**Background**

Our customers want an everyday mechanical watch that they needn't wind, and that they can swim in. We have no such model in this price class. The product is a self-winding wristwatch with hour, minute and centre seconds hands, without a calendar. It is delivered without strap or bracelet.

**Goals**

- Runs at least 45 hours from fully wound, so that it survives a day and two nights off the wrist.
- 700 turns a day on a watch winder, in either direction or alternating, make good a day's running.
- Can also be wound by hand, after lying in a drawer.
- Keeps time within 20 seconds a day between 5 and 40 °C.
- The seconds hand stops while the time is set.
- The crown can't be pulled by accident while swimming.
- A watchmaker can take the movement out without disturbing the glass.

**Constraints**

- 10,000 watches a year.
- Factory cost at most 300 euros; this matters more to us than a luxury finish.
- At most 39 mm across without lugs and crown, 16 mm thick over glass and back, and 60 g.
- Takes standard 20 mm straps on spring bars with 1.1 mm tips.
- Water-resistant to 10 bar (ISO 22810), in sweat and sea water.
- Shock-resistant to ISO 1413.

**Shop and suppliers**

We are a watch factory with milling, wire forming, cold heading, presses, plastic and metal injection moulding, heat treatment, lathes, spark erosion, forging, laser welding, plating, anodising, enamelling, polishing, gear hobbing from module 0.3 up and cylindrical grinding from 0.6 mm up. Specialists sell us jewels, springs, screws, seals, ceramics, heavy alloys and sapphire.

---

**What the wrist gives and the spring takes**

I start with energy. The barrel turns once in seven hours if its 84 teeth drive a centre pinion of 12 leaves that turns once an hour. For 45 hours I need 6.4 useful turns, and I want some in hand.

The barrel is 11.2 mm across inside, on a 3 mm core. A spring fills it best when it takes half the free area: π/2 × (5.6² − 1.5²) = 45.7 mm². At 0.12 mm thick that is 380 mm of strip. Let down it lies in 12.5 coils on the wall, wound up in 21.6 on the core, so it develops 9.1 turns. I count on 7.5 of these, as the last ones are weak: 52 hours. A strip of 0.14 mm would develop 7.8 turns, and the same useful share would give 45 hours with nothing to spare. The slipping bridle, left out so far, lies on the wall like one more coil and costs the 0.12 mm strip 0.4 of a turn: 49 of its 52 hours remain. The outer end slips on the wall at full wind, so the weight can't overwind it.

I expect about 10 N·mm from this spring at full wind. A day's running takes 24/7 = 3.4 turns of the arbor. With 700 turns of the weight to spend, the gearing may be at most 204 to 1. I choose (52/12) × (47/8) × (48/7) = 174.6, so a day costs 599 turns, and the weight must supply 10/174.6 = 0.057 N·mm before friction.

A small weight sunk beside the train would make a thin watch. But a brass half-disc of 5 mm radius and 3 mm height gives only 0.02 N·mm. The brief allows 16 mm of thickness, so the weight goes over the whole movement: a half ring of 13.9 mm outer radius. Its section is 10 mm², and in brass it weighs 3.1 g with its centre of mass 7.7 mm out. That gives 0.23 N·mm, four times what is needed. A tungsten alloy would double this, but the cost limit speaks for brass. The rim is turned as a ring, milled to its segment and riveted to a bronze plate. Slots in the plate let it give under a knock.

Winding in one direction only would be simpler. On an alternating winder it wastes half the turns, so the gearing would have to drop to about 102 to 1 and the torque margin to 2.4. I wind both ways. Two red-anodised wheels mesh with each other and always turn in opposite senses. Each carries two pawls on an inner ratchet of 55 teeth. The odd count sets the pawls half a tooth apart, so they pick up within 3.3° of the wheel, or 14° of the weight. Whichever wheel turns the right way drives the common reduction wheel.

**Seconds in the middle**

A centre seconds hand can be driven by an extra pinion off the train, but that pinion carries no load and its hand trembles in the tooth play. I put the fourth wheel itself in the middle. The centre-to-third and third-to-fourth meshes both get 4.25 mm between axes, and the 0.36 mm seconds arbor passes through the hollow centre arbor. The counts 75/10 and 64/8 make 60 to 1.

The fourth wheel drives the escape pinion 77 to 7, and 15 escape teeth give 19,800 beats an hour. A faster beat would take more from the same spring. For the rate I leave out a regulator. Four slit eccentric weights on the balance adjust it by an estimated 8 minutes a day either way, and the hairspring is a bought self-compensating one, paired with the balance by class. The staff's pivots are only 0.085 mm thick, so both run in sprung shock settings.

**One crown, three duties**

Seals alone could keep a push-in crown dry, but wouldn't stop it being pulled. Mine screws down on a tube with three turns of M4 × 0.25. Unscrewed, it stands out 1.2 mm and its six-sided mouth takes hold of the stem, which winds the watch. Pulled 0.5 mm further, the stem swings a setting lever, the lever tips a yoke, and the yoke slides a pinion 0.65 mm from the winding side to the setting side. The same pinion draws a thin spring lever along. Its leaf stands 0.4 mm from the balance, so it reaches the rim and bends by about 0.2 mm, which stops the seconds. Three sprung fingers on the centre arbor let the hands slip while they are set.

**Ten bar and sixty grams**

The case grows outward from the movement: plate 28.5 mm across, bore 28.6, back thread 30.3, gasket groove from 31.2 to 33.6, outside 35.2. I could go to 39 mm and move the lugs out, but the extra ring of steel, 6 mm high, would add about 11 g and break the mass limit. Case, back, bezel and crown are 316 steel, for sweat and sea water. The crown tube is nickel silver, and water reaches its outer thread: a salt and sweat test must show that it lasts beside the steel, or it has to be stainless too. The blank is forged, since the lugs would waste much bar.

The back squeezes a 1 mm cord into a 0.8 mm groove, 20%. An O-ring in the crown tube is squeezed as much and stays on the crown's pipe in every position; a second one seals the screwed-down crown on the tube's end. For the glass, sapphire would resist scratches but needs its own gasket. A moulded acrylic crystal has a skirt that the steel bezel squeezes on the case neck, so it seals itself and costs little.

The movement goes in from the back with dial and hands on. Two casing screws pass notches in the case's lip, the movement is turned 80°, and the screws are backed out against the lip, which presses the dial on its shoulder. The glass stays put.

**Teeth too fine to hob**

The modules lie between 0.1 and 0.17, and our hobs start at 0.3. At 10,000 a year, dies and moulds pay. So the wheels are blanked with their teeth, in brass for the train and hardened spring steel for ratchet and crown wheel. The pinions are moulded in 420 steel, then hardened. Most train pivots are 0.235 mm, too thin for our grinder; they are turned, hardened and polished. The barrel is turned from drawn toothed bar. Plate and bridges are C260 brass, blanked, milled and reamed, then plated; pivot holes need one set-up and pockets need round inside corners. Jewels, mainspring, hairspring, screws, steady pins and seals are bought.

**Putting it together**

Jewels and pins are pressed in first. On the plate go barrel, escape wheel, fork and pallet bridge, then the stop lever, and the balance with its bridge. Centre wheel, barrel bridge and ratchet parts follow, then third and fourth wheels with the train bridge. The plate is turned over for setting parts, motion work, dial and hands. After casing and fitting the stem, the winding module goes on as one unit with three screws, and last the gasket and back.

**Check**

- Size: met, 35.2 mm across and 14.45 mm thick.
- Mass: met, 54 g.
- Strap: met, 20.0 mm between the lugs, with 1.2 mm holes for the bars.
- 45 hours: met by calculation, 49 with the bridle.
- 700 turns: met by the gearing, 599 either way. Alternating, the 101 in hand cover 800 reversals at 45° lost.
- Hand winding: met, 2.4 crown turns to one of the arbor.
- Rate within 20 seconds: to be tested, warm and cold.
- Stopped seconds, locked crown, movement out with the glass in place: met.
- 10 bar, sweat and sea water, ISO 1413: to be tested.
- 300 euros: not costed; bought parts and shop times must be summed before release. Brass rim, acrylic crystal, blanked wheels and moulded pinions serve it.

Some weak spots stay open. The balance may swing up to an estimated 317° at full wind, and its pin strikes the fork at 335°, so the first samples must be watched at full wind; if they knock, a mainspring lower than 1.15 mm must cut the swing. The brass rim has about half the torque of a heavy alloy, and each reversal probably loses 30 to 45° of swing with all tooth play. Winding by hand spins both inner ratchets 17 turns for each turn of the crown, so it is for starting, not for daily use. Turned pivots scatter more than ground ones and must be gauged and paired with their jewels. Acrylic scratches, but can be polished.

design.py (build123d, millimetres) builds the pieces and their assembly, and ends with product, the parts list, where each made piece names the folder of its shop programs. Its other words: bodies: what moves as one, the first standing still; joins: how the copies of a body hold; joints: a tree, each at 0 in the pose drawn; flexible: thin and springy; stops: copies that meet at the end of a range; couples: gears, screws, belts and cables; followers: pushed along until they touch; springs: their two ends; order: each copy with the way it comes from, and how far; show: about six seconds of the product at work; stands: false if it is held, hung or bolted down; beside: lies by the product; pushed: stays until it is moved on; bends: pressed aside as the other moves; yearly: how many are made in a year; spec: the ratings, loads, sizes and flows of such a product; turn: leaves its place by turning; aside: pushed off its place meanwhile; tolerances: datums, sizes and fits that matter, by piece. Part 1 of 3:

FILE: design.py
from functools import cache
from math import acos, atan2, copysign, cos, degrees, dist, radians, sin, sqrt, tan

from build123d import *


def polar(r, angle, about=(0, 0)):
    return about[0] + r * cos(radians(angle)), about[1] + r * sin(radians(angle))


def bearing(p, q):
    return degrees(atan2(q[1] - p[1], q[0] - p[0]))


def meet(p, a, q, b):
    """The point a from p and b from q, on the left of the way from p to q."""
    d = dist(p, q)
    return polar(a, bearing(p, q) + degrees(acos((a * a + d * d - b * b) / (2 * a * d))), p)


def mesh(turn, teeth, at, mate_teeth, mate_at):
    """How far the mate of a wheel is turned, so that a tooth meets a gap."""
    way = bearing(at, mate_at)
    return way + 180 + (180 - (turn - way) * teeth) / mate_teeth


def nearest(angle, turn, teeth):
    """The tooth of a wheel that stands nearest to an angle."""
    return turn + round((angle - turn) * teeth / 360) * 360 / teeth


# Fits
PLAY, SNUG, SLIP, TIGHT = 0.015, 0.03, 0.04, 0.01  # a pivot; a square; a post or lever; pressed (jewelling reamers are 0.01 under)
SHAKE, EASE = 0.02, 0.02  # end play on each side, set by pushing the jewels; how far a wheel's teeth stand back
JEWEL_H = 0.35
JEWEL, WINDING_JEWEL, CENTRE_JEWEL, BARREL_JEWEL = (1.1, 0.25), (1.2, 0.5), (1.6, 0.9), (2.6, 1.8)  # across, bore
PIVOT, WINDING_PIVOT, JOURNAL = (bore - PLAY for _, bore in (JEWEL, WINDING_JEWEL, CENTRE_JEWEL))
SETTING_D, SETTING_H, SETTING_BORE = 1.6, 0.7, 0.1  # shock setting
PIN_D, PIN_HOLE, PIN_L, STUD_D, STUD_L, POST_D, SHOULDER_D = 0.8, 0.82, 2, 0.5, 0.6, 0.6, 0.8
SEATS = {"Centre": 1.1, "Third": 0.5, "Fourth": 0.5, "Escape": 0.38, "Fork": 0.4, "Roller": 0.6, "Balance": 0.7, "Collet": 0.6, "Ratchet": 0.75, "Reduction": 0.65,
         "Minute": 1.0, "Hour": 2.1, "Minute hand": 1.4, "Seconds hand": 0.6, "Seconds pipe": 0.3}  # bores that are pressed on arbors
BRIDGE_SCREW = dict(d=1.0, length=2.7, head=1.45, high=0.45)  # NIHS S 1 x 0.25
SMALL_SCREW = dict(d=0.6, length=1.6, head=1.1, high=0.3)  # NIHS S 0.6 x 0.15
WHEEL_SCREW = dict(d=0.8, length=0.8, head=2.6, high=0.25)  # NIHS S 0.8 x 0.2
CASING_SCREW = dict(d=1.0, length=1.8, head=2.25, high=0.4, boss=1.25)
SHOULDER_SCREW = dict(d=0.6, length=1.0, head=1.1, high=0.25, shoulder=0.4)
GUIDE_SCREW = {**SHOULDER_SCREW, "shoulder": 0.2}
STUD_SCREW = dict(d=0.4, length=1.1, head=0.7, high=0.25)  # NIHS S 0.4 x 0.1
PITCH = {0.4: 0.1, 0.6: 0.15, 0.8: 0.2, 0.9: 0.225, 1.0: 0.25, 3: 0.25, 4: 0.25}

# Levels above the dial's seat
SEAT = 5.5
MOTION, FLOOR, SHELF, KEYLESS, STEM_Z, STOP_Z, LIP = 0.75, 1.1, 1.35, 1.8, 2.1, 2.35, 2.45
STEP, LEDGE, TOP, RECESS, BRIDGE = 2.85, 2.95, 3.25, 3.65, 4.15
TRAIN_UNDER, TRAIN_TOP, LOWER_Z, FOOT_TOP, LOWER_TOP, UPPER_UNDER, UPPER_TOP = 4.45, 4.8, 4.85, 5.0, 5.2, 6.35, 6.8
BARREL_Z, BARREL_TEETH_Z, BARREL_TEETH_TOP, BARREL_TOP, CENTRE_Z, THIRD_Z, FOURTH_Z = 1.2, 2.3, 2.8, 2.85, 3.0, 3.75, 4.2
GUARD_Z, FORK_Z, ESCAPE_Z, FORK_TOP, ROLLER_Z, PALLET_UNDER, HUB_Z, BALANCE_Z, HAIR_Z = 1.2, 1.4, 1.45, 1.65, 1.75, 1.8, 1.95, 2.25, 2.95
RATCHET_Z, REDUCTION_Z, INNER_Z, RED_Z, CLIP_Z, WEIGHT_Z = 3.7, 5.3, 5.6, 5.75, 6.18, 7.1
CANNON_Z, MINUTE_Z, SETTING_TOP, LEVER_TOP, HOUR_HAND_Z, MINUTE_HAND_Z, SECONDS_HAND_Z = 0.4, 0.42, 1.35, 1.78, -0.95, -1.45, -2.0
PAWL_T, THIN, WHEEL_T, INNER_T, JUMPER_T, LEVER_T, BALANCE_T, DIAL_T, SETTING_LEVER_T = 0.08, 0.15, 0.2, 0.25, 0.3, 0.35, 0.4, 0.4, 0.75  # thicknesses

# Case
CASE_R, WAIST_R, CASE_FRONT, CASE_BACK, BEVEL = 17.6, 17.2, -0.3, 5.7, 0.3
LUG_GAP, LUG_TIP, LUG_ROOT = 20, ((11.55, 21.7), 21.95), 0.8  # strap gap 20
BAR_D, BAR_Y, BAR_Z = 1.2, 19.7, 4.7  # spring bar holes
PLATE_R, BORE_R, NECK_R, NECK_Z = 14.25, 14.3, 15.3, -1.55
DIAL_SEAT_R, BAYONET_R, BAYONET_W = 13.7, 14.7, 0.7  # the dial's shoulder, and the groove under the lip
THREAD_R, THREAD_PITCH, RELIEF = 15.15, 0.35, 0.85
GASKET_D, GASKET_CORD, GROOVE_R, GROOVE_W, GROOVE_DEPTH = 31, 1.0, 15.6, 1.2, 0.8
SKIRT_R, SQUEEZE, BEZEL_R, BEZEL_Z = 16.3, 0.015, 17.5, -1.5
BACK_R, BACK_TOP, BACK_T, BACK_END, BACK_FLUTES = 17.1, 8.95, 1.0, 3.6, 90
TUBE_D, TUBE_BORE, TUBE_HEAD, TUBE_X, TUBE_SEAT, TUBE_NOSE, TUBE_END = 3, 2.35, 4, 15.3, 17.45, 18.6, 19.3  # M3 x 0.25 in the case, M4 x 0.25 in the crown
SEAL_D, SEAL_CORD, SEAL_ROOM, SEAL_W, SEAL_X = 2.3, 0.5, 0.4, 0.65, 18.2
CROWN_D, CROWN_X, CROWN_FLUTES, FLUTE_R, FLUTE_OFF = 6.0, 17.85, 24, 0.5, 0.3
PIPE_X, MOUTH_X, PIPE_END, PIPE_BORE, HEX_AF, POP = 15.1, 15.65, 20.0, 1.65, 1.4, 1.2  # the unscrewed crown stands out by POP
PISTON_X, STEM_END = 14.9, 16.4
CROWN_SPRING = dict(wire=0.25, outer=1.6, active_coils=7.5, free_length=4.5, fitted_length=2.9)  # 3.4 N screwed down, 0.9 N out
NOTCH_W, NOTCH_X = 2.5, 14.85

# Gearing: module and teeth of the driver and the driven
BARREL_M, BARREL_N, CENTRE_LEAVES = 0.15, 84, 12
CENTRE_M, CENTRE_N, THIRD_LEAVES = 0.1, 75, 10
THIRD_N, FOURTH_LEAVES = 64, 8
THIRD_M = CENTRE_M * (CENTRE_N + THIRD_LEAVES) / (THIRD_N + FOURTH_LEAVES)
FOURTH_M, FOURTH_N, ESCAPE_LEAVES, ESCAPE_N = 0.1, 77, 7, 15  # 19,800 beats an hour
RED_M, WEIGHT_LEAVES, RED_N = 0.15, 12, 52
REDUCTION_M, REVERSER_LEAVES, REDUCTION_N = 0.16, 8, 47
RATCHET_M, REDUCTION_LEAVES, RATCHET_N, CROWN_WHEEL_N, WINDING_N = 0.17, 7, 48, 38, 20
MINUTE_M, CANNON_N, MINUTE_N, SETTING_N, SLIDING_N = 0.15, 12, 36, 11, 12
THIN_LEAF, FULL_LEAF = 1.0, 1.5  # modules: for the right-angled mesh of the setting wheel, and for little lost motion in the reversers
HOUR_M, MINUTE_LEAVES, HOUR_N = 0.144, 10, 40

# Axes
CENTRE = (0, 0)
BARREL = polar(BARREL_M * (BARREL_N + CENTRE_LEAVES) / 2, -67.7)
REDUCTION = polar(RATCHET_M * (RATCHET_N + REDUCTION_LEAVES) / 2, 159, BARREL)
REVERSER_SPAN = REDUCTION_M * (REDUCTION_N + REVERSER_LEAVES) / 2
RED_1 = meet(REDUCTION, REVERSER_SPAN, CENTRE, RED_M * (RED_N + WEIGHT_LEAVES) / 2)
RED_2 = meet(RED_1, RED_M * RED_N, REDUCTION, REVERSER_SPAN)
CROWN_WHEEL = (BARREL[0] + sqrt((RATCHET_M * (RATCHET_N + CROWN_WHEEL_N) / 2) ** 2 - BARREL[1] ** 2), 0)
THIRD = polar(CENTRE_M * (CENTRE_N + THIRD_LEAVES) / 2, 191)
ESCAPE = polar(FOURTH_M * (FOURTH_N + ESCAPE_LEAVES) / 2, 70)
LINE, ESCAPE_SPAN, FORK_SPAN = 176, 2.95, 3.8  # straight-line lever
FORK = polar(ESCAPE_SPAN, LINE, ESCAPE)
BALANCE = polar(FORK_SPAN, LINE, FORK)
SETTING = (5.5, 0)
MINUTE = meet(SETTING, MINUTE_M * (SETTING_N + MINUTE_N) / 2, CENTRE, MINUTE_M * (CANNON_N + MINUTE_N) / 2)
CLICK, LEVER, YOKE, LEVER_BORE = (-1.7, -9.7), (10.5, 1.8), (7.6, 6.0), 0.9
LEVER_COLLAR = 1.2

# Screws, steady pins and holes in plate and bridges
BRIDGE_R, FOOT_R, TRAIN_R, TRAIN_FOOT = 11.4, 8.1, 11.7, 3.4
BARREL_SCREWS, BARREL_PINS = [(-4.3, -9.5), (4.7, 5.9)], [(-5.1, -8.1), (6.4, 4.7)]
TRAIN_SCREWS, TRAIN_PINS = [(-8.65, -6.65), (3.0, 9.8)], [polar(13, 203), polar(13, 241.5)]
MODULE_SCREWS, MODULE_PINS = [polar(10.3, a) for a in (-20.3, 30, 84)], [polar(10.5, -11.3), polar(10.6, 40)]  # those under the weight
LOWER_SCREWS, LOWER_PINS = [(4.7, 0.2), (-3.5, 3.6)], [(6.2, -0.15), (-3.3, 5.35)]
BALANCE_SCREW, BALANCE_PINS = (-2.9, 10.1), [(-4.5, 9.9), (-1.25, 10.7)]
PALLET_PINS, PALLET_SCREW = [(-1.25, 7.7), (2.55, 7.7)], (0.3, 7.7)
CASING_WAY, CASING_Z = 80, LIP - CASING_SCREW["high"]  # backed out, the heads press up under the case's lip, and the dial on its shoulder
CASING_SCREWS, CASING_SEAT = [polar(13.4, CASING_WAY - 180), polar(13.4, CASING_WAY)], CASING_Z - 0.2
GUIDE_SCREWS = [(4.5, 2.1), (6.7, 2.1)]
DIAL_FEET, FOOT_D, FOOT_HOLE, DIAL_SCREW_Z, HEAD_ROOM = [(-3.7, -11.25), (11.15, -3.4)], 0.9, 0.95, 1.1, 0.2
JEWEL_SINK, PIN_SINK, FOOT_SINK, SEAT_SINK, EDGE = 1.55, 1.0, 1.15, 1.85, 0.12  # polished sinks and bevels
JEWEL_SINK_ANGLE = 120  # flat, to leave the jewel a long seat
SIGHT_HOLE, SIGHT_D, SIGHT_SINK = (10.65, -5.85), 1.8, 2.05
CLICK_SPRING, YOKE_SPRING = (-5.3, -6.0), (6.45, 8.1)
JUMPER_WAY, JUMPER_L = 32, 7.6
JUMPER_NOSE = polar(2.3, JUMPER_WAY, LEVER)
JUMPER_ROOT = polar(JUMPER_L, JUMPER_WAY + 90, JUMPER_NOSE)
JUMPER, JUMPER_PINS = polar(1.5, 160, JUMPER_ROOT), [JUMPER_ROOT, polar(3, 160, JUMPER_ROOT)]

# Weight
WEIGHT_TURN, WEIGHT_HALF, WEIGHT_R, WEIGHT_PLATE_R, WEIGHT_TAIL = 108.5, 88, 13.9, 9.7, 2.75
RIVETS, RIVET_D, RIVET_HOLE, RIM_UNDER, AXLE_SEAT, AXLE_SQUARE = [polar(8.7, a) for a in (-76, 0, 76)], 0.8, 0.85, 6.65, 2.0, 0.65
RED_PIN_R, INNER_R, INNER_ROOT, INNER_N = 3.05, 1.85, 1.76, 55  # an odd count puts the two pawls half a tooth apart

# Barrel
DRUM_R, DRUM_BORE_R, COVER_R, CORE_R, ARBOR_D, ARBOR_SQUARE, MAINSPRING = 6.05, 5.6, 5.72, 1.5, 2.2, 1.4, (0.12, 1.15, 17)

# Escapement
ESCAPE_R, ESCAPE_ROOT, ESCAPE_TURN, BANKING = 2.4, 1.85, 2.5, 8.5
AMPLITUDE, KNOCKING = 270, 335  # the balance's swing in use, and where its pin meets the outside of the fork's horn
STONE_W, STONE_L, STONE_H, LOCK_R, SHELLAC = 0.3, 1.3, 0.3, 2.44, 0.02  # the stones are set to their lock while the shellac is warm
ENTRY, EXIT = dict(at=30, way=20, slant=0.16), dict(at=-30, way=-48, slant=0.2)
IMPULSE_R, IMPULSE_D, IMPULSE_L, LEVER_W, BALANCE_R, TIMING_R, HAIRSPRING = 0.98, 0.3, 0.45, 0.4, 4.5, 3.6, (0.028, 0.12, 12)
GUARD_PIN, GUARD_PIN_D = (0.8, 0), 0.3
BANKING_PINS = [polar(LEVER_W / 2 + PIN_D / 2, LINE + s * (BANKING + 90), polar(1.6, LINE + s * BANKING, FORK)) for s in (1, -1)]
STUD_WAY, STUD_R = bearing(BALANCE, BALANCE_SCREW), 2.6
HAIR_STUD = polar(STUD_R, STUD_WAY, BALANCE)
ON_STUD = Plane((*polar(STUD_D / 2 + STUD_SCREW["length"], STUD_WAY + 90, HAIR_STUD), (TOP + BRIDGE) / 2), z_dir=polar(1, STUD_WAY + 90))  # the stud screw's head

# Winding and setting
STEM_D, STEM_SQUARE, STEM_THREAD, PULL, SLOT_X, SAW_X, GROOVE_X = 1.2, 0.65, 0.9, 0.5, 8.9, 8.35, 11.2
CLUTCH_R, SAW_N, SAW_H, WINDING_W, WINDING_BORE, SLOT_W, LEVER_SWING = 1.1, 6, 0.2, 0.9, 0.9, 1.05, 16
SLOT_START, PUSH_STOP, PULL_STOP, PILOT_D, PILOT_X, CLUTCH_TRAVEL = 5.95, 10.9, 12.0, 0.5, 5.0, 0.65

# How far each wheel is turned
CROWN_WHEEL_TURN, SETTING_TURN = 180 / CROWN_WHEEL_N, 180 / SETTING_N
RATCHET_TURN = mesh(CROWN_WHEEL_TURN, CROWN_WHEEL_N, CROWN_WHEEL, RATCHET_N, BARREL)
RED_1_TURN, REDUCTION_TURN = 251, 230.5
RED_2_TURN = nearest(233, mesh(RED_1_TURN, RED_N, RED_1, RED_N, RED_2), RED_N)
AXLE_TURN = mesh(RED_1_TURN, RED_N, RED_1, WEIGHT_LEAVES, CENTRE)
MINUTE_TURN = mesh(SETTING_TURN, SETTING_N, SETTING, MINUTE_N, MINUTE)


def level(z):
    return Plane.XY.offset(z)


def discs(r, *places, mode=Mode.ADD):
    with Locations(*places):
        Circle(r, mode=mode)


def links(width, *places, mode=Mode.ADD):
    """Round-ended bars from place to place."""
    for p, q in zip(places, places[1:]):
        with Locations(((p[0] + q[0]) / 2, (p[1] + q[1]) / 2)):
            SlotCenterToCenter(dist(p, q), width, bearing(p, q), mode=mode)


def outline(*corners, mode=Mode.ADD):
    """A polygon; a corner's third number is its radius."""
    face = Face(Wire.make_polygon([c[:2] for c in corners]))
    for x, y, radius in (c for c in corners if len(c) > 2):
        face = face.fillet_2d(radius, [face.vertices().sort_by_distance((x, y, 0))[0]])
    add(face if face.normal_at().Z > 0 else -face, mode=mode)


def sector(inner, outer, start, end, mode=Mode.ADD):
    with BuildSketch() as ring:
        with BuildLine():
            a, b = (CenterArc(CENTRE, r, start, end - start) for r in (inner, outer))
            Line(a @ 0, b @ 0), Line(a @ 1, b @ 1)
        make_face()
    add(ring.sketch, mode=mode)


def holes(d, *places, top=10, bottom=-10):
    with Locations(*[(x, y, (top + bottom) / 2) for x, y in places]):
        Cylinder(d / 2, top - bottom, mode=Mode.SUBTRACT)


def sinks(d, depth, top, *places, angle=90):
    with Locations(*[(x, y, top - depth / 2) for x, y in places]):
        Cone(d / 2 - depth * tan(radians(angle / 2)), d / 2, depth, mode=Mode.SUBTRACT)


def turned(*profile, mode=Mode.ADD):
    """Revolves (radius, z) points about Z; a third number is the radius of the arc that leads to the point."""
    with BuildSketch(Plane.XZ) as section:
        with BuildLine():
            for p, q in zip(profile, profile[1:] + profile[:1]):
                RadiusArc(p[:2], q[:2], q[2]) if len(q) > 2 else Line(p[:2], q[:2])
        make_face()
    revolve(section.sketch, Axis.Z, mode=mode)


def shaft(start, *steps):
    """Steps of (diameter, the z where it ends)."""
    points = [(0, start)]
    for d, end in steps:
        points += [(d / 2, points[-1][1]), (d / 2, end)]
    turned(*points, (0, points[-1][1]))


def teeth(module, count, width=1.35):
    """Watch gearing, with radial flanks and ogival tips; a tooth points along +X."""
    r, half = module * count / 2 - EASE * (count > 20), degrees(width / count)
    tip = r + module * (1.25 if count > 20 else 1)
    root, land, edges = r - 1.5 * module, module * (0.22 if width > THIN_LEAF else 0.05), []
    for a in (360 * k / count for k in range(count)):
        tips = [polar(tip, a + s * degrees(land / tip)) for s in (-1, 1)]
        for s, corner in zip((-1, 1), tips):
            pitch = polar(r, a + s * half)
            edges += [Edge.make_line(polar(root, a + s * half), pitch), Edge.make_tangent_arc(pitch, polar(1, a + s * half), corner)]
        edges += [Edge.make_line(*tips), Edge.make_line(polar(root, a + half), polar(root, a + 360 / count - half))]
    face = Face(Wire(edges))
    add(face if face.normal_at().Z > 0 else -face)


def leaves(module, count, low, high, width=1.35):
    with BuildSketch(level(low)) as section:
        teeth(module, count, width)
    extrude(section.sketch, high - low)


def crossings(hub, rim, spoke, mode=Mode.SUBTRACT):
    """The four windows of a wheel."""
    with BuildSketch() as windows:
        Circle(rim)
        Circle(hub, mode=Mode.SUBTRACT)
        with PolarLocations(0, 2, angular_range=180):
            Rectangle(3 * rim, spoke, mode=Mode.SUBTRACT)
        fillet(windows.vertices(), 0.12)
    add(windows.sketch, mode=mode)


def spiral(inner, outer, thickness, turns):
    """A strip wound anticlockwise outward in half circles; both ends lie on +X."""
    grow, sides = (outer - inner) / turns / 2, []
    for r in (inner - thickness / 2, inner + thickness / 2):
        x = [(r + k * grow) * (-1) ** k for k in range(2 * turns + 1)]
        sides.append([Edge.make_three_point_arc((a, 0), ((a + b) / 2, (a - b) / 2), (b, 0)) for a, b in zip(x, x[1:])])
    ends = [Edge.make_line(sides[0][k] @ t, sides[1][k] @ t) for k, t in ((0, 0), (-1, 1))]
    face = Face(Wire(sides[0] + sides[1] + ends))
    add(face if face.normal_at().Z > 0 else -face)


# Case

CASE_FRONT_SIDE = [(NECK_R - 0.1, NECK_Z), (NECK_R, NECK_Z + 0.2), (NECK_R, CASE_FRONT), (17.8, CASE_FRONT), (24.8, 5.3, -14)]
CASE_BACK_SIDE = [(24.8, 6.8), (18.2, CASE_BACK, 30), (THREAD_R + 0.1, CASE_BACK)]
CASE_THREAD = [(THREAD_R, CASE_BACK - 0.1), (THREAD_R, LEDGE + RELIEF), (THREAD_R + 0.05, LEDGE + RELIEF), (THREAD_R + 0.05, LEDGE)]
CASE_BORE = [(BORE_R, LEDGE), (BORE_R, LIP), (BAYONET_R, LIP), (BAYONET_R, LIP - BAYONET_W), (BORE_R, LIP - BAYONET_W), (BORE_R, -DIAL_T)]
CASE_SHOULDER = [(DIAL_SEAT_R, -DIAL_T), (DIAL_SEAT_R, -DIAL_T - 0.4), (NECK_R - 0.7, NECK_Z)]
TUBE_HOLES = [(TUBE_HEAD + 0.2, TUBE_SEAT), (TUBE_D + 0.05, TUBE_SEAT - RELIEF), (TUBE_D, BORE_R - 0.5)]  # across, down to x


@cache
def case_plan():
    tip, end = LUG_TIP
    flank = polar(CASE_R, bearing(CENTRE, tip) - degrees(acos(CASE_R / dist(CENTRE, tip))))
    root = (LUG_GAP / 2, sqrt(WAIST_R ** 2 - LUG_GAP ** 2 / 4))
    with BuildSketch() as plan:
        with BuildLine():
            RadiusArc((CASE_R, 0), flank, -CASE_R)
            Polyline(flank, tip, (LUG_GAP / 2, end), root)
            RadiusArc(root, (0, WAIST_R), -WAIST_R)
            Polyline((0, WAIST_R), CENTRE, (CASE_R, 0))
        make_face()
        fillet(plan.vertices().sort_by_distance((*root, 0))[0], LUG_ROOT)
        mirror(about=Plane.YZ)
        mirror(about=Plane.XZ)
    return plan.sketch


def make_middle_case():
    with BuildPart() as case:
        turned(*CASE_FRONT_SIDE, *CASE_BACK_SIDE, *CASE_THREAD, *CASE_BORE, *CASE_SHOULDER)
        extrude(case_plan(), 10, both=True, mode=Mode.INTERSECT)
        rim = case.edges().filter_by(Axis.Z, reverse=True).filter_by(lambda e: e.center().Z > CASE_BACK - 0.01 and abs(e.center().X) > LUG_GAP / 2 + BEVEL)
        chamfer([e for e in rim if case_plan().wire().distance_to((e.center().X, e.center().Y, 0)) < 0.01], BEVEL)
        with BuildSketch(level(CASE_BACK)):
            Circle(GROOVE_R + GROOVE_W)
            Circle(GROOVE_R, mode=Mode.SUBTRACT)
        extrude(amount=-GROOVE_DEPTH, mode=Mode.SUBTRACT)
        with BuildSketch(level(LEDGE)), PolarLocations(NOTCH_X - 1, 2):  # the casing screws pass these notches, and the movement is turned home
            RectangleRounded(2, NOTCH_W, 0.5)
        extrude(amount=LIP - BAYONET_W - LEDGE, mode=Mode.SUBTRACT)
        for d, floor in TUBE_HOLES:
            with Locations(Plane.YZ.offset(floor + 3)), Locations((0, STEM_Z)):
                Cylinder(d / 2, 6, mode=Mode.SUBTRACT)
        with Locations(Plane.YZ), Locations((BAR_Y, BAR_Z), (-BAR_Y, BAR_Z)):
            Cylinder(BAR_D / 2, 30, mode=Mode.SUBTRACT)
    return case.part


BACK_OUTSIDE = [(0, BACK_TOP), (12.9, BACK_TOP), (BACK_R - 1.4, CASE_BACK + 1.5), (BACK_R - 0.3, CASE_BACK + 1.1), (BACK_R, CASE_BACK + 0.8), (BACK_R, CASE_BACK)]

BACK_SKIRT = [(THREAD_R - 0.25, CASE_BACK), (THREAD_R - 0.25, CASE_BACK - RELIEF), (THREAD_R, CASE_BACK - RELIEF), (THREAD_R, BACK_END + 0.25), (THREAD_R - 0.25, BACK_END)]
BACK_INSIDE = [(BORE_R, BACK_END), (BORE_R, 6), (12.35, BACK_TOP - BACK_T), (0, BACK_TOP - BACK_T)]


def make_back():  # screwed on, it seals to 10 bar
    with BuildPart() as back:
        turned(*BACK_OUTSIDE, *BACK_SKIRT, *BACK_INSIDE)
        with PolarLocations(BACK_R + FLUTE_OFF, BACK_FLUTES):  # for the toothed key
            Cylinder(FLUTE_R, 20, mode=Mode.SUBTRACT)
    return back.part


BEZEL_OUTSIDE = [(SKIRT_R + 0.15, BEZEL_Z), (BEZEL_R, -0.9), (BEZEL_R, CASE_FRONT)]


def make_bezel():
    with BuildPart() as bezel:
        turned((SKIRT_R, BEZEL_Z), *BEZEL_OUTSIDE, (SKIRT_R, CASE_FRONT))
    return bezel.part


DOME, CRYSTAL_T, SKIRT_H = SEAT + CASE_FRONT, 1.6, CASE_FRONT - BEZEL_Z


def make_crystal(squeeze=SQUEEZE):  # its skirt is squeezed between neck and bezel
    with BuildPart() as crystal:
        turned((0, DOME), (3, DOME), (15.1, 3.35, 62), (SKIRT_R - 0.05, 2, 1.4), (SKIRT_R + squeeze, SKIRT_H), (SKIRT_R + squeeze, 0),
               (NECK_R - squeeze, 0), (NECK_R - squeeze, SKIRT_H), (14.85, 1.75, -0.75), (3, DOME - CRYSTAL_T, -60), (0, DOME - CRYSTAL_T))
    return crystal.part


TUBE_STEPS = [(TUBE_D, TUBE_SEAT), (TUBE_HEAD, TUBE_NOSE), (3.68, TUBE_END)]
TUBE_GROOVE = (SEAL_D + 2 * SEAL_ROOM, SEAL_X - SEAL_W / 2, SEAL_X + SEAL_W / 2)


def make_crown_tube():  # run in by its outer thread, with sealant; its seal stays on the crown's pipe in every position
    d, start, end = TUBE_GROOVE
    with BuildPart() as tube:
        shaft(TUBE_X, *TUBE_STEPS)
        holes(TUBE_BORE, CENTRE, top=TUBE_END)
        holes(d, CENTRE, top=end, bottom=start)
    return tube.part


CROWN_OUTSIDE = [(2.35, CROWN_X), (CROWN_D / 2, CROWN_X + 0.5), (CROWN_D / 2, 19.8), (2.3, 20.15), (2.25, 20.3), (0, 20.55, -10.3)]
CROWN_HOLES = [(TUBE_HEAD, TUBE_NOSE + 0.3), (TUBE_HEAD - PITCH[TUBE_HEAD], TUBE_END), (3.5, TUBE_END + SEAL_ROOM), (TUBE_BORE, PIPE_END)]


def make_crown():  # screwed down, it squeezes a second seal on the tube's end
    with BuildPart() as crown:
        turned((0, CROWN_X), *CROWN_OUTSIDE)
        with PolarLocations(CROWN_D / 2 + FLUTE_OFF, CROWN_FLUTES):
            Cylinder(FLUTE_R, 50, mode=Mode.SUBTRACT)
        for d, floor in CROWN_HOLES:
            holes(d, CENTRE, top=floor)
    return crown.part


PIPE_OUTSIDE = [(SEAL_D / 2 - 0.08, PIPE_X), (SEAL_D / 2, PIPE_X + 0.2), (SEAL_D / 2, PIPE_END)]


def make_crown_pipe():  # its six-sided mouth drives the piston only while the crown stands out
    with BuildPart() as pipe:
        turned((0, PIPE_X), *PIPE_OUTSIDE, (0, PIPE_END))
        holes(PIPE_BORE, CENTRE, top=PIPE_END, bottom=MOUTH_X)
        with BuildSketch():
            RegularPolygon((HEX_AF + SNUG) / 2, 6, major_radius=False)
        extrude(amount=PIPE_END, mode=Mode.SUBTRACT)
    return pipe.part


HEX_END, SPRING_X, PISTON_TAPPED = MOUTH_X + POP, PIPE_END - CROWN_SPRING["fitted_length"], 2.1
PISTON_STEPS = [(HEX_AF, HEX_END - 0.45), (PIPE_BORE - 0.05, SPRING_X), (1.0, PIPE_END - 0.15)]


def make_crown_piston():
    with BuildPart() as piston:
        shaft(PISTON_X, *PISTON_STEPS)
        with BuildSketch(level(HEX_END)):
            Circle(1)
            RegularPolygon(HEX_AF / 2, 6, major_radius=False, mode=Mode.SUBTRACT)
        extrude(amount=PISTON_STEPS[0][1] - HEX_END, mode=Mode.SUBTRACT)
        holes(STEM_THREAD, CENTRE, top=PISTON_X + PISTON_TAPPED - 2 * PITCH[STEM_THREAD])
        holes(0.65, CENTRE, top=PISTON_X + PISTON_TAPPED)
    return piston.part


def make_crown_spring():
    with BuildPart() as spring:
        shaft(0, (CROWN_SPRING["outer"], CROWN_SPRING["fitted_length"]))
        holes(CROWN_SPRING["outer"] - 2 * CROWN_SPRING["wire"], CENTRE)
    return spring.part


def make_ring(bore, cord):
    with BuildPart() as ring:
        Torus((bore + cord) / 2, cord / 2)
    return ring.part


DIAL_R, DIAL_HOLE, TICK_R, TICK_DEPTH = 14.2, 2.8, 13.4, 0.15
MINUTES, MINUTE_TICK, HOURS, HOUR_TICK = 60, 0.8, 12, 3


def make_dial():
    with BuildPart() as dial:
        shaft(0, (2 * DIAL_R, DIAL_T))
        holes(DIAL_HOLE, CENTRE)
        for count, length in ((MINUTES, MINUTE_TICK), (HOURS, HOUR_TICK)):
            with PolarLocations(TICK_R - length / 2, count), Locations(Location((0, 0, DIAL_T), (45, 0, 0))):
                Box(length, TICK_DEPTH * sqrt(2), TICK_DEPTH * sqrt(2), mode=Mode.SUBTRACT)
    return dial.part


def make_pin(d, length):
    with BuildPart() as pin:
        shaft(0, (d, length))
        chamfer(pin.edges().filter_by(GeomType.CIRCLE), d / 10)
    return pin.part


def make_stud():
    return make_pin(STUD_D, STUD_L)


def make_guard_pin():
    return make_pin(GUARD_PIN_D, FORK_TOP - GUARD_Z)


def make_dial_foot():
    with BuildPart() as foot:
        shaft(0, (FOOT_D, STEP))
    return foot.part


SOCKET_H = 0.45


def make_hand(bore, length, width, tail=0, socket=WHEEL_T):
    with BuildPart() as hand:
        with BuildSketch():
            outline((-tail, -width / 2), (length - 1.5, -width / 2), (length, -0.08), (length, 0.08), (length - 1.5, width / 2), (-tail, width / 2))
        extrude(amount=WHEEL_T)
        shaft(0, (bore + 0.9, socket))
        holes(bore, CENTRE)
    return hand.part


def make_hour_hand():
    return make_hand(SEATS["Hour"], 8.5, 1.2, socket=SOCKET_H)


def make_minute_hand():
    return make_hand(SEATS["Minute hand"], 12.5, 0.9, socket=SOCKET_H)


def make_seconds_hand():
    return make_hand(SEATS["Seconds hand"], 13.2, 0.3, 3.5)


SECONDS_START, SECONDS_SEAT = SECONDS_HAND_Z - 0.1, HOUR_HAND_Z - 0.15
SECONDS_STEPS = [(1.2, SECONDS_HAND_Z), (SEATS["Seconds hand"] + TIGHT, SECONDS_SEAT)]


def make_seconds_pipe():  # the hand lies against its head; it is pushed on the arbor to its height
    with BuildPart() as pipe:
        shaft(SECONDS_START, *SECONDS_STEPS)
        holes(SEATS["Seconds pipe"], CENTRE)
    return pipe.part


# Plate and bridges

def beside_foot(foot):
    """Where the head of a dial screw lies in the plate's edge, when its tip bears on the foot."""
    way = bearing(CENTRE, foot)
    return Plane((*polar(FOOT_D / 2 + SMALL_SCREW["length"], way, foot), DIAL_SCREW_Z), z_dir=polar(1, way))


CRADLE = CLUTCH_R + 0.06


def make_main_plate():
    with BuildPart() as plate:
        shaft(0, (2 * PLATE_R, TOP))
        with BuildSketch(level(FLOOR)):  # barrel, escapement and balance
            discs(6.68, polar(0.08, bearing(CENTRE, BARREL), BARREL))
            sector(12, 16, -87, -50)
            discs(1.4, CENTRE, THIRD)
            discs(2.7, ESCAPE)
            discs(2.8, FORK)
            discs(BALANCE_R + 0.2, BALANCE)
            links(2.4, FORK, *PALLET_PINS)
            outline(FORK, ESCAPE, *PALLET_PINS[::-1])
            links(2, CENTRE, ESCAPE)
        extrude(amount=TOP, mode=Mode.SUBTRACT)
        with BuildSketch(level(STOP_Z)):  # stop lever
            outline((1, CRADLE), (SLOT_X, CRADLE), (SLOT_X, 3.1, 0.5), (1, 3.1))
        extrude(amount=TOP, mode=Mode.SUBTRACT)
        with BuildSketch(level(STEP)):  # centre wheel, tip of the crown wheel's screw, and the train bridge's foot
            discs(4.1, CENTRE)
            discs(0.9, CROWN_WHEEL)
            outline((0, 0), (-6.05, -4), (-6.05, -10), (-4.85, -11, 1), (-4.85, -11.8, 1), (-6, -14.6), (-16, -14), (-16, 1.5), (-5, 1.5))
        extrude(amount=TOP, mode=Mode.SUBTRACT)
        holes(2.4, *CASING_SCREWS, bottom=CASING_SEAT)
        for ceiling, rooms, post in ((MOTION, [(3.2, CENTRE), (3.05, MINUTE)], MINUTE), (SETTING_TOP + SLIP, [(1.35, SETTING)], SETTING)):
            with BuildSketch():  # motion work
                for r, at in rooms:
                    discs(r, at)
                discs((POST_D - SLIP) / 2, post, mode=Mode.SUBTRACT)
            extrude(amount=ceiling, mode=Mode.SUBTRACT)
        with BuildSketch():  # yoke, its spring and the jumper
            outline((SLOT_START, 0), (SLOT_X, 0), (SLOT_X, 1.4), (13.6, 1.4, 0.6), (13.4, 3.2, 2), (9.3, 9.9), (5.6, 9.9), (5.6, 2.5, 1), (SLOT_START, 1.8))
            links(2.2, *JUMPER_PINS)
        extrude(amount=SHELF, mode=Mode.SUBTRACT)
        with BuildSketch():  # setting lever, with a stop for its finger on either side
            outline((7.3, 0.95), (PUSH_STOP, 0.95, 0.2), (PUSH_STOP, -0.7, 0.5), (PULL_STOP, -0.7, 0.5), (PULL_STOP, 0.9), (12.9, 1.6, 0.6), (12.6, 3.6, 0.6), (7.3, 4.6, 0.6))
        extrude(amount=KEYLESS, mode=Mode.SUBTRACT)
        with BuildSketch():  # cradles the sliding pinion and the winding pinion while the stem is out
            outline((SLOT_START, -CRADLE, 0.5), (SLOT_X, -CRADLE), (SLOT_X, CRADLE), (SLOT_START, CRADLE, 0.5))
            links(SLOT_W, (SLOT_X, -1.75), (SLOT_X, 1.75))
        extrude(amount=TOP, mode=Mode.SUBTRACT)
        for d, floor in ((STEM_D, SLOT_X), (PILOT_D, PILOT_X - 0.1)):
            with Locations(Plane.YZ.offset(floor + 3)), Locations((0, STEM_Z)):
                Cylinder(d / 2, 6, mode=Mode.SUBTRACT)
        holes(SIGHT_D, SIGHT_HOLE)
        sinks(SIGHT_SINK, 0.15, TOP, SIGHT_HOLE)
        holes(1.5, (11.05, 4.0))
        holes(1.3, LEVER, bottom=STEP)
        holes(LEVER_BORE, LEVER)
        holes(FOOT_HOLE, *DIAL_FEET)
        sinks(FOOT_SINK, 0.1, TOP, *DIAL_FEET)
        with Locations(*[beside_foot(foot) for foot in DIAL_FEET]):
            Cylinder(SMALL_SCREW["d"] / 2, 2 * (SMALL_SCREW["length"] + FOOT_D / 2), mode=Mode.SUBTRACT)
            with Locations((0, 0, 1 - HEAD_ROOM)):
                Cylinder(SMALL_SCREW["head"] / 2 + 0.05, 2, mode=Mode.SUBTRACT)
        holes(JEWEL[0] - TIGHT, THIRD, ESCAPE, FORK)
        holes(CENTRE_JEWEL[0] - TIGHT, CENTRE, BARREL, BALANCE)
        holes(PIN_D - TIGHT, *BANKING_PINS, *JUMPER_PINS)
        holes(PIN_D + 0.1, *MODULE_PINS)
        holes(PIN_HOLE, *BARREL_PINS, *TRAIN_PINS, *BALANCE_PINS, *PALLET_PINS)
        holes(BRIDGE_SCREW["d"], *BARREL_SCREWS, *TRAIN_SCREWS, *MODULE_SCREWS, BALANCE_SCREW, *CASING_SCREWS)
        holes(SMALL_SCREW["d"], PALLET_SCREW, CLICK_SPRING, YOKE, YOKE_SPRING, JUMPER, *GUIDE_SCREWS)
    return plate.part


def screw_seats(top, *places):
    holes(BRIDGE_SCREW["d"] + 0.1, *places)
    holes(BRIDGE_SCREW["head"] + 0.15, *places, bottom=top - BRIDGE_SCREW["high"])
    sinks(SEAT_SINK, 0.15, top, *places)


def steady_holes(top, *places):
    holes(PIN_D - TIGHT, *places)
    sinks(PIN_SINK, 0.15, top, *places)


CROWN_POST, POST_TOP, CLICK_BOSS = 2.0, RECESS + LEVER_T + 0.08, TOP - 0.2


def make_barrel_bridge():
    with BuildPart() as bridge:
        with BuildSketch(level(TOP)):
            outline((-6, -10.2), (-6, -13), (13, -13), (13, 7.6), (3.6, 7.6, 0.8), (3.6, 3, 1), (1.2, 1.4, 1),
                    (-1.3, 1.4, 1), (-2.2, -1.8, 1), (-5.8, -4.3, 0.8), (-6.05, -6.2, 0.8), (-5.6, -6.9, 0.8))
            Circle(BRIDGE_R, mode=Mode.INTERSECT)
        extrude(amount=BRIDGE - TOP)
        chamfer(bridge.edges().group_by(Axis.Z)[-1], EDGE)
        with BuildSketch(level(CLICK_BOSS)):  # lengthens the click's thread
            discs(0.8, CLICK)
        extrude(amount=TOP - CLICK_BOSS)
        with BuildSketch(level(RECESS)):
            discs(4.42, BARREL)
            discs(4.2, CENTRE)
            discs(3.55, CROWN_WHEEL)
            discs(0.9, CLICK)
            outline((-7, -7.45), (-4.3, -7.45), (-2.8, -8.5), (-2.5, -9.7), (-0.9, -9.7), (-0.9, -8.6), (2, -8), (2, 0), (-7, 0))
            discs((CROWN_POST - SLIP) / 2, CROWN_WHEEL, mode=Mode.SUBTRACT)
        extrude(amount=1, mode=Mode.SUBTRACT)
        holes(3, CROWN_WHEEL, bottom=POST_TOP)
        with BuildSketch(level(TOP)):
            links(SLOT_W, (SLOT_X, -1.6), (SLOT_X, 1.6))
        extrude(amount=1, mode=Mode.SUBTRACT)
        screw_seats(BRIDGE, *BARREL_SCREWS)
        holes(BRIDGE_SCREW["d"] + 0.1, *MODULE_SCREWS[:2])
        holes(SMALL_SCREW["d"] + 0.1, CLICK_SPRING)
        holes(LEVER_COLLAR, LEVER)
        steady_holes(BRIDGE, *BARREL_PINS)
        holes(PIN_HOLE, *MODULE_PINS)
        for (d, _), at in ((WINDING_JEWEL, REDUCTION), (CENTRE_JEWEL, CENTRE), (BARREL_JEWEL, BARREL)):
            holes(d - TIGHT, at)
        holes(WHEEL_SCREW["d"], CROWN_WHEEL)
        holes(SHOULDER_SCREW["d"], CLICK)
    return bridge.part


TRAIN_STEPS = [(TRAIN_R - 0.3, TRAIN_TOP), (TRAIN_R, TRAIN_TOP - 0.3), (TRAIN_R, TRAIN_FOOT), (PLATE_R, TRAIN_FOOT)]


def make_train_bridge():
    with BuildPart() as bridge:
        with BuildSketch(level(STEP)):
            outline((-6.5, -10.2), (-6.55, -8.5, 2), (-6.15, -7, 0.5), (-6.6, -6.2, 0.8), (-6.4, -3.7, 1), (-3, -2.2, 1), (1.5, -1.3, 1.2), (3.1, 3.4, 2), (3.3, 8, 1), (4.2, 8.9, 1), (4.2, 10.7, 1),
                    (0, 11.5, 1), (0.4, 6, 2), (-0.8, 2.6, 2), (-3, 1.5, 2), (-7, 0.9, 2), (-9.8, -1.6, 2), (-10.65, -4.4), (-12, -5), (-9, -9))
            sector(12, 14.1, *(bearing(CENTRE, p) for p in TRAIN_PINS))
            discs(1.1, *TRAIN_PINS)
        extrude(amount=TRAIN_TOP - STEP)
        chamfer(bridge.edges().group_by(Axis.Z)[-1], EDGE)
        turned(*TRAIN_STEPS, (PLATE_R, TRAIN_TOP), mode=Mode.SUBTRACT)
        with BuildSketch(level(STEP)):  # over the wheels
            discs(4.2, CENTRE)
            discs(4.15, THIRD)
            discs(2.7, ESCAPE)
        extrude(amount=TRAIN_UNDER - STEP, mode=Mode.SUBTRACT)
        holes(10, TRAIN_SCREWS[1], top=TOP)
        with BuildSketch(level(BRIDGE)):  # carries the far end of the winding bridge
            sector(FOOT_R - 0.15, 13, 55, 100)
        extrude(amount=1, mode=Mode.SUBTRACT)
        screw_seats(TRAIN_TOP, TRAIN_SCREWS[0])
        screw_seats(BRIDGE, TRAIN_SCREWS[1])
        holes(BRIDGE_SCREW["d"] + 0.1, MODULE_SCREWS[2])
        steady_holes(TRAIN_FOOT, *TRAIN_PINS)
        holes(JEWEL[0] - TIGHT, CENTRE, THIRD, ESCAPE)
    return bridge.part


PALLET_TOP = PALLET_UNDER + JEWEL_H
PALLET_SEAT = PALLET_TOP - SMALL_SCREW["high"]


def make_pallet_bridge():
    with BuildPart() as bridge:
        with BuildSketch(level(FLOOR)):
            links(2, FORK, *PALLET_PINS)
        extrude(amount=PALLET_TOP - FLOOR)
        holes(5.7, FORK, top=PALLET_UNDER)
        holes(SMALL_SCREW["head"] + 0.15, PALLET_SCREW, bottom=PALLET_SEAT)
        holes(JEWEL[0] - TIGHT, FORK)
        holes(PIN_D - TIGHT, *PALLET_PINS)
        holes(SMALL_SCREW["d"] + 0.1, PALLET_SCREW)
    return bridge.part


def make_balance_bridge():
    with BuildPart() as bridge:
        with BuildSketch(level(TOP)) as plan:
            links(2.4, BALANCE, polar(5.6, STUD_WAY, BALANCE))
            links(1.7, BALANCE_PINS[0], BALANCE_PINS[1])
            discs(1.25, BALANCE_SCREW)
            offset(offset(amount=0.6), amount=-0.6)
        extrude(amount=BRIDGE - TOP)
        screw_seats(BRIDGE, BALANCE_SCREW)
        holes(SETTING_D - TIGHT, BALANCE)
        holes(PIN_D - TIGHT, *BALANCE_PINS)
        holes(STUD_D + 2 * TIGHT, HAIR_STUD)
        with Locations(ON_STUD):
            Cylinder(STUD_SCREW["d"] / 2, 2 * STUD_SCREW["length"] + STUD_D, mode=Mode.SUBTRACT)
    return bridge.part


UPPER_STEPS = [(7.3, UPPER_TOP), (7.55, UPPER_TOP - 0.25), (7.55, 6.05), (8.25, 6.05), (9.3, FOOT_TOP), (12, FOOT_TOP)]

def make_winding_bridge():
    with BuildPart() as bridge:
        with BuildSketch(level(BRIDGE)):
            outline((-6.25, -1.9, 1.5), (-2.6, -7.25, 1.3), (4.6, -5.75, 1), (5.6, -3.5, 0.55), (6.55, -3.8, 0.6), (7.9, -6.35, 1.6), (10.1, -6, 1.2), (13, 0),
                    (12, 12), (-0.3, 12), (-0.3, 7.7, 1), (-4.9, 6, 0.6), (-4.35, 4.6, 0.6), (-6.3, 1.8, 4))
            Circle(BRIDGE_R - 0.05, mode=Mode.INTERSECT)
        extrude(amount=UPPER_TOP - BRIDGE)
        chamfer(bridge.edges().group_by(Axis.Z)[-1], EDGE)
        turned(*UPPER_STEPS, (12, UPPER_TOP), mode=Mode.SUBTRACT)
        holes(2 * FOOT_R, CENTRE, top=LOWER_TOP)
        holes(8.4, RED_1, RED_2, REDUCTION, top=UPPER_UNDER)
        holes(3.2, CENTRE, top=UPPER_UNDER)
        screw_seats(FOOT_TOP, *MODULE_SCREWS)
        holes(1, LEVER)
        steady_holes(FOOT_TOP, *MODULE_PINS)
        steady_holes(UPPER_TOP, *LOWER_PINS)
        holes(SMALL_SCREW["d"], *LOWER_SCREWS)
        holes(CENTRE_JEWEL[0] - TIGHT, CENTRE)
        holes(JEWEL[0] - TIGHT, RED_1, RED_2, REDUCTION)
        sinks(JEWEL_SINK, 0.15, UPPER_TOP, RED_1, RED_2, REDUCTION, angle=JEWEL_SINK_ANGLE)
    return bridge.part


def make_lower_bridge():
    with BuildPart() as bridge:
        with BuildSketch():
            links(2, RED_1, RED_2, LOWER_PINS[0], LOWER_PINS[1], RED_1)
            outline(RED_1, RED_2, *LOWER_PINS)
        extrude(amount=LOWER_TOP - LOWER_Z)
        holes(JEWEL[0] - TIGHT, RED_1, RED_2)
        holes(WINDING_JEWEL[0] - TIGHT, CENTRE)
        holes(PIN_HOLE, *LOWER_PINS)
        holes(SMALL_SCREW["d"] + 0.1, *LOWER_SCREWS)
    return bridge.part


def make_jewel(d, bore):
    with BuildPart() as jewel:
        turned((bore / 2, 0), (d / 2, 0), (d / 2, JEWEL_H), (bore / 2 + 0.15, JEWEL_H), (bore / 2, JEWEL_H - 0.08))
    return jewel.part


def make_shock_setting():  # brass block, hole jewel, cap jewel and spring as one piece
    with BuildPart() as setting:
        shaft(0, (SETTING_D, SETTING_H))
        holes(SETTING_BORE, CENTRE, top=0.4)
        holes(0.4, CENTRE, top=0.26)  # the staff's trunnion lands here under a knock
    return setting.part


def make_screw(d, length, head, high, boss=0, shoulder=0):
    with BuildPart() as screw:
        steps = [(d, -shoulder), *[(SHOULDER_D - SLIP, 0)] * bool(shoulder), (head, high), *[(boss, 2 * high)] * bool(boss)]
        shaft(-length, *steps)
        chamfer(screw.edges().sort_by(Axis.Z)[-1], 0.05)
        with Locations((0, 0, steps[-1][1])):
            Box(head, d / 3, high * 1.2, mode=Mode.SUBTRACT)
    return screw.part


# Barrel and going train

def make_barrel():  # its teeth are too fine to hob, and are drawn on the bar
    with BuildPart() as barrel:
        shaft(BARREL_Z, (2 * DRUM_R, BARREL_TOP))
        leaves(BARREL_M, BARREL_N, BARREL_TEETH_Z, BARREL_TEETH_TOP)
        holes(2 * DRUM_BORE_R, CENTRE, top=BARREL_TOP - WHEEL_T)
        holes(2 * COVER_R, CENTRE, top=BARREL_Z + WHEEL_T)
        holes(ARBOR_D, CENTRE)
    return barrel.part


COVER_STEPS = [(2 * COVER_R + 3 * TIGHT, WHEEL_T)]


def make_barrel_cover():
    with BuildPart() as cover:
        shaft(0, *COVER_STEPS)
        holes(ARBOR_D, CENTRE)
    return cover.part


ARBOR_STEPS = [(JOURNAL, FLOOR + SHAKE), (ARBOR_D - PLAY, BARREL_Z + WHEEL_T + SHAKE), (2 * CORE_R, BARREL_TOP - WHEEL_T - SHAKE),
               (ARBOR_D - PLAY, TOP - SHAKE), (BARREL_JEWEL[1] - PLAY, RATCHET_Z + LEVER_T - 0.01)]
ARBOR_START, ARBOR_TAPPED, HOOK_Z, HOOK_WAY = FLOOR - JEWEL_H, 2.55, (BARREL_Z + BARREL_TOP) / 2, 40
ON_HOOK = Plane((0, 0, HOOK_Z), z_dir=polar(1, HOOK_WAY))


def make_barrel_arbor():
    with BuildPart() as arbor:
        shaft(ARBOR_START, *ARBOR_STEPS)
        with BuildSketch(level(RATCHET_Z)):
            Circle(2)
            Rectangle(ARBOR_SQUARE - SNUG, ARBOR_SQUARE - SNUG, mode=Mode.SUBTRACT)
        extrude(amount=1, mode=Mode.SUBTRACT)
        holes(WHEEL_SCREW["d"], CENTRE, bottom=ARBOR_TAPPED)
        with Locations(ON_HOOK):  # for the stud that hooks the mainspring
            Cylinder((STUD_D - TIGHT) / 2, 4, mode=Mode.SUBTRACT)
    return arbor.part


def make_mainspring():  # evenly wound and without its bridle
    thickness, height, turns = MAINSPRING
    with BuildPart() as spring:
        with BuildSketch():
            spiral(CORE_R + thickness / 2, DRUM_BORE_R - thickness / 2, thickness, turns)
        extrude(amount=height / 2, both=True)
        with Locations(polar(CORE_R, HOOK_WAY)):  # eye
            Cylinder(STUD_D / 2 + 0.05, 0.4, rotation=(90, 90 + HOOK_WAY, 0), mode=Mode.SUBTRACT)
    return spring.part


def make_wheel(module, count, bore, hub):
    with BuildPart() as wheel:
        with BuildSketch():
            teeth(module, count)
            crossings(hub, module * count / 2 - 0.55, 0.4)
            Circle(bore / 2, mode=Mode.SUBTRACT)
        extrude(amount=THIN)
    return wheel.part


def make_centre_wheel():
    return make_wheel(CENTRE_M, CENTRE_N, SEATS["Centre"], 1.2)


def make_third_wheel():
    return make_wheel(THIRD_M, THIRD_N, SEATS["Third"], 0.8)


def make_fourth_wheel():
    return make_wheel(FOURTH_M, FOURTH_N, SEATS["Fourth"], 0.8)


# Pinions: module, leaves, the z where they start and end; then where the arbor starts, and its steps
LOW_END, HIGH_END, CANNON_TOP = FLOOR - JEWEL_H + 0.08, TRAIN_TOP - 0.08, MOTION - SLIP
PRESS = {name: d + TIGHT for name, d in SEATS.items()}
CANNON_BORE, HOUR_BORE, REVERSER_BORE, LAND_D, LAND = 0.8, 1.5, 0.65, 0.4, (0.6, 1.0)
WAIST_D, COLLAR_D = 0.36, 0.7  # where another wheel's teeth pass an arbor; what escape wheel and fork are pressed against
PINIONS = {
    "Centre pinion": ((BARREL_M, CENTRE_LEAVES, BARREL_TEETH_Z - 0.1, CENTRE_Z), HOUR_HAND_Z,
                      [(CANNON_BORE - PLAY, CANNON_TOP), (JOURNAL, FLOOR + SHAKE), (PRESS["Centre"], TOP - SHAKE), (JOURNAL, RECESS)]),
    "Third pinion": ((CENTRE_M, THIRD_LEAVES, STEP, THIRD_Z), LOW_END,
                     [(PIVOT, FLOOR + SHAKE), (PRESS["Third"], THIRD_Z + WHEEL_T), (WAIST_D, TRAIN_UNDER - SHAKE), (PIVOT, HIGH_END)]),
    "Fourth pinion": ((THIRD_M, FOURTH_LEAVES, RECESS + 2 * SHAKE, FOURTH_Z), SECONDS_START,
                      [(PRESS["Seconds pipe"], HOUR_HAND_Z), (LAND_D - SLIP, RECESS + 2 * SHAKE), (PRESS["Fourth"], TRAIN_UNDER - SHAKE), (PIVOT, HIGH_END)]),
    "Escape pinion": ((FOURTH_M, ESCAPE_LEAVES, FOURTH_Z - 0.2, TRAIN_UNDER - SHAKE), LOW_END,
                      [(PIVOT, FLOOR + SHAKE), (PRESS["Escape"], FORK_TOP), (COLLAR_D, BALANCE_Z), (WAIST_D, TRAIN_UNDER - SHAKE), (PIVOT, HIGH_END)]),
    "Reverser pinion": ((REDUCTION_M, REVERSER_LEAVES, LOWER_TOP + SHAKE, INNER_Z, FULL_LEAF), LOWER_Z + 0.08,
                        [(PIVOT, LOWER_TOP + SHAKE), (PRESS["Ratchet"], INNER_Z + INNER_T), (REVERSER_BORE - PLAY, UPPER_UNDER - SHAKE), (PIVOT, UPPER_UNDER + JEWEL_H)]),
    "Reduction pinion": ((RATCHET_M, REDUCTION_LEAVES, RECESS + SHAKE, REDUCTION_Z), RECESS - JEWEL_H + 0.08,
                         [(WINDING_PIVOT, RECESS + SHAKE), (PRESS["Reduction"], REDUCTION_Z + WHEEL_T), (WAIST_D, UPPER_UNDER - SHAKE), (PIVOT, UPPER_UNDER + JEWEL_H)]),
    "Cannon pinion": ((MINUTE_M, CANNON_N, CANNON_Z, CANNON_TOP), MINUTE_HAND_Z,
                      [(PRESS["Minute hand"], MINUTE_HAND_Z + SOCKET_H), (HOUR_BORE - 2 * PLAY, CANNON_Z), (1.3, CANNON_TOP)]),
    "Minute pinion": ((HOUR_M, MINUTE_LEAVES, SLIP, MINUTE_Z), SLIP, [(PRESS["Minute"], CANNON_TOP)]),
}
BORES = {"Centre pinion": LAND_D, "Cannon pinion": CANNON_BORE, "Minute pinion": POST_D}


def make_pinion(name):  # leaves too fine to hob are moulded in steel, and pivots too thin to grind are turned; both are then polished
    toothing, start, steps = PINIONS[name]
    with BuildPart() as pinion:
        shaft(start, *steps)
        leaves(*toothing)
        if name in BORES:
            holes(BORES[name], CENTRE)
    return pinion.part


BULGE = [(CANNON_BORE / 2 + r, HOUR_HAND_Z + z) for r, z in ((-PLAY / 2, 0), (0.015, 0.2), (0.015, 0.4), (-PLAY / 2, 0.5))]
CENTRE_RELIEF, SLIT_W, SLIT_L = 0.45, 0.14, 1.5


def slits():
    with Locations((0, 0, HOUR_HAND_Z)), PolarLocations(0.4, 3):
        Box(0.5, SLIT_W, 2 * SLIT_L, mode=Mode.SUBTRACT)


def make_centre_pinion():  # three sprung fingers drive the cannon pinion, and slip when the hands are set
    with BuildPart() as pinion:
        add(make_pinion("Centre pinion"))
        turned(*BULGE)
        holes(CENTRE_RELIEF, CENTRE, top=LAND[0])  # the seconds arbor runs in the land between
        holes(CENTRE_RELIEF, CENTRE, bottom=LAND[1])
        slits()
    return pinion.part


def make_ratchet_wheel():
    with BuildPart() as wheel:
        with BuildSketch():
            teeth(RATCHET_M, RATCHET_N)
            RectangleRounded(ARBOR_SQUARE, ARBOR_SQUARE, 0.15, mode=Mode.SUBTRACT)
        extrude(amount=LEVER_T)
    return wheel.part


def make_crown_wheel():
    with BuildPart() as wheel:
        with BuildSketch():
            teeth(RATCHET_M, CROWN_WHEEL_N)
            Circle(CROWN_POST / 2, mode=Mode.SUBTRACT)
        extrude(amount=LEVER_T)
    return wheel.part


def within(origin, *points):
    """Points of the movement as seen from a piece's own axis."""
    return [(p[0] - origin[0], p[1] - origin[1], *p[2:]) for p in points]


CLICK_NOSE = nearest(184, RATCHET_TURN, RATCHET_N) + 1.7


def make_click():
    with BuildPart() as click:
        with BuildSketch():
            Circle(0.72)
            nose = [polar(r, CLICK_NOSE + a, BARREL) for r, a in ((4.45, 14), (4.36, 5), (4.05, 0.8), (4.05, 0), (4.85, 0), (5, 6))]
            outline((-0.55, 0), (0.55, 0), *within(CLICK, *nose))
            Circle(SHOULDER_D / 2, mode=Mode.SUBTRACT)
        extrude(amount=LEVER_T)
    return click.part


WIRE_D, EYE_R, EYE_ANGLE = 0.2, 0.42, 270
CLICK_LEG, YOKE_LEG = dict(way=5, radius=2.85, angle=-95), dict(way=260, radius=7, angle=43)
CLICK_PRELOAD, YOKE_PRELOAD = -7, 5  # degrees that each leg is bent further than it sits


def wire_path(way, radius, angle):
    """An eye for the screw, and a leg that leaves it."""
    side = copysign(1, angle)
    with BuildLine(level(WIRE_D / 2), mode=Mode.PRIVATE) as path:
        CenterArc(CENTRE, EYE_R, way - side * (90 + EYE_ANGLE), side * EYE_ANGLE)
        CenterArc(polar(radius - EYE_R, way + side * 90), radius, way - side * 90, angle)
    return Wire(path.edges())


def make_wire_spring(leg):
    path = wire_path(**leg)
    with BuildPart() as spring:
        with BuildSketch(Plane(path @ 0, z_dir=path % 0)):
            Circle(WIRE_D / 2)
        sweep(path=path)
    return spring.part
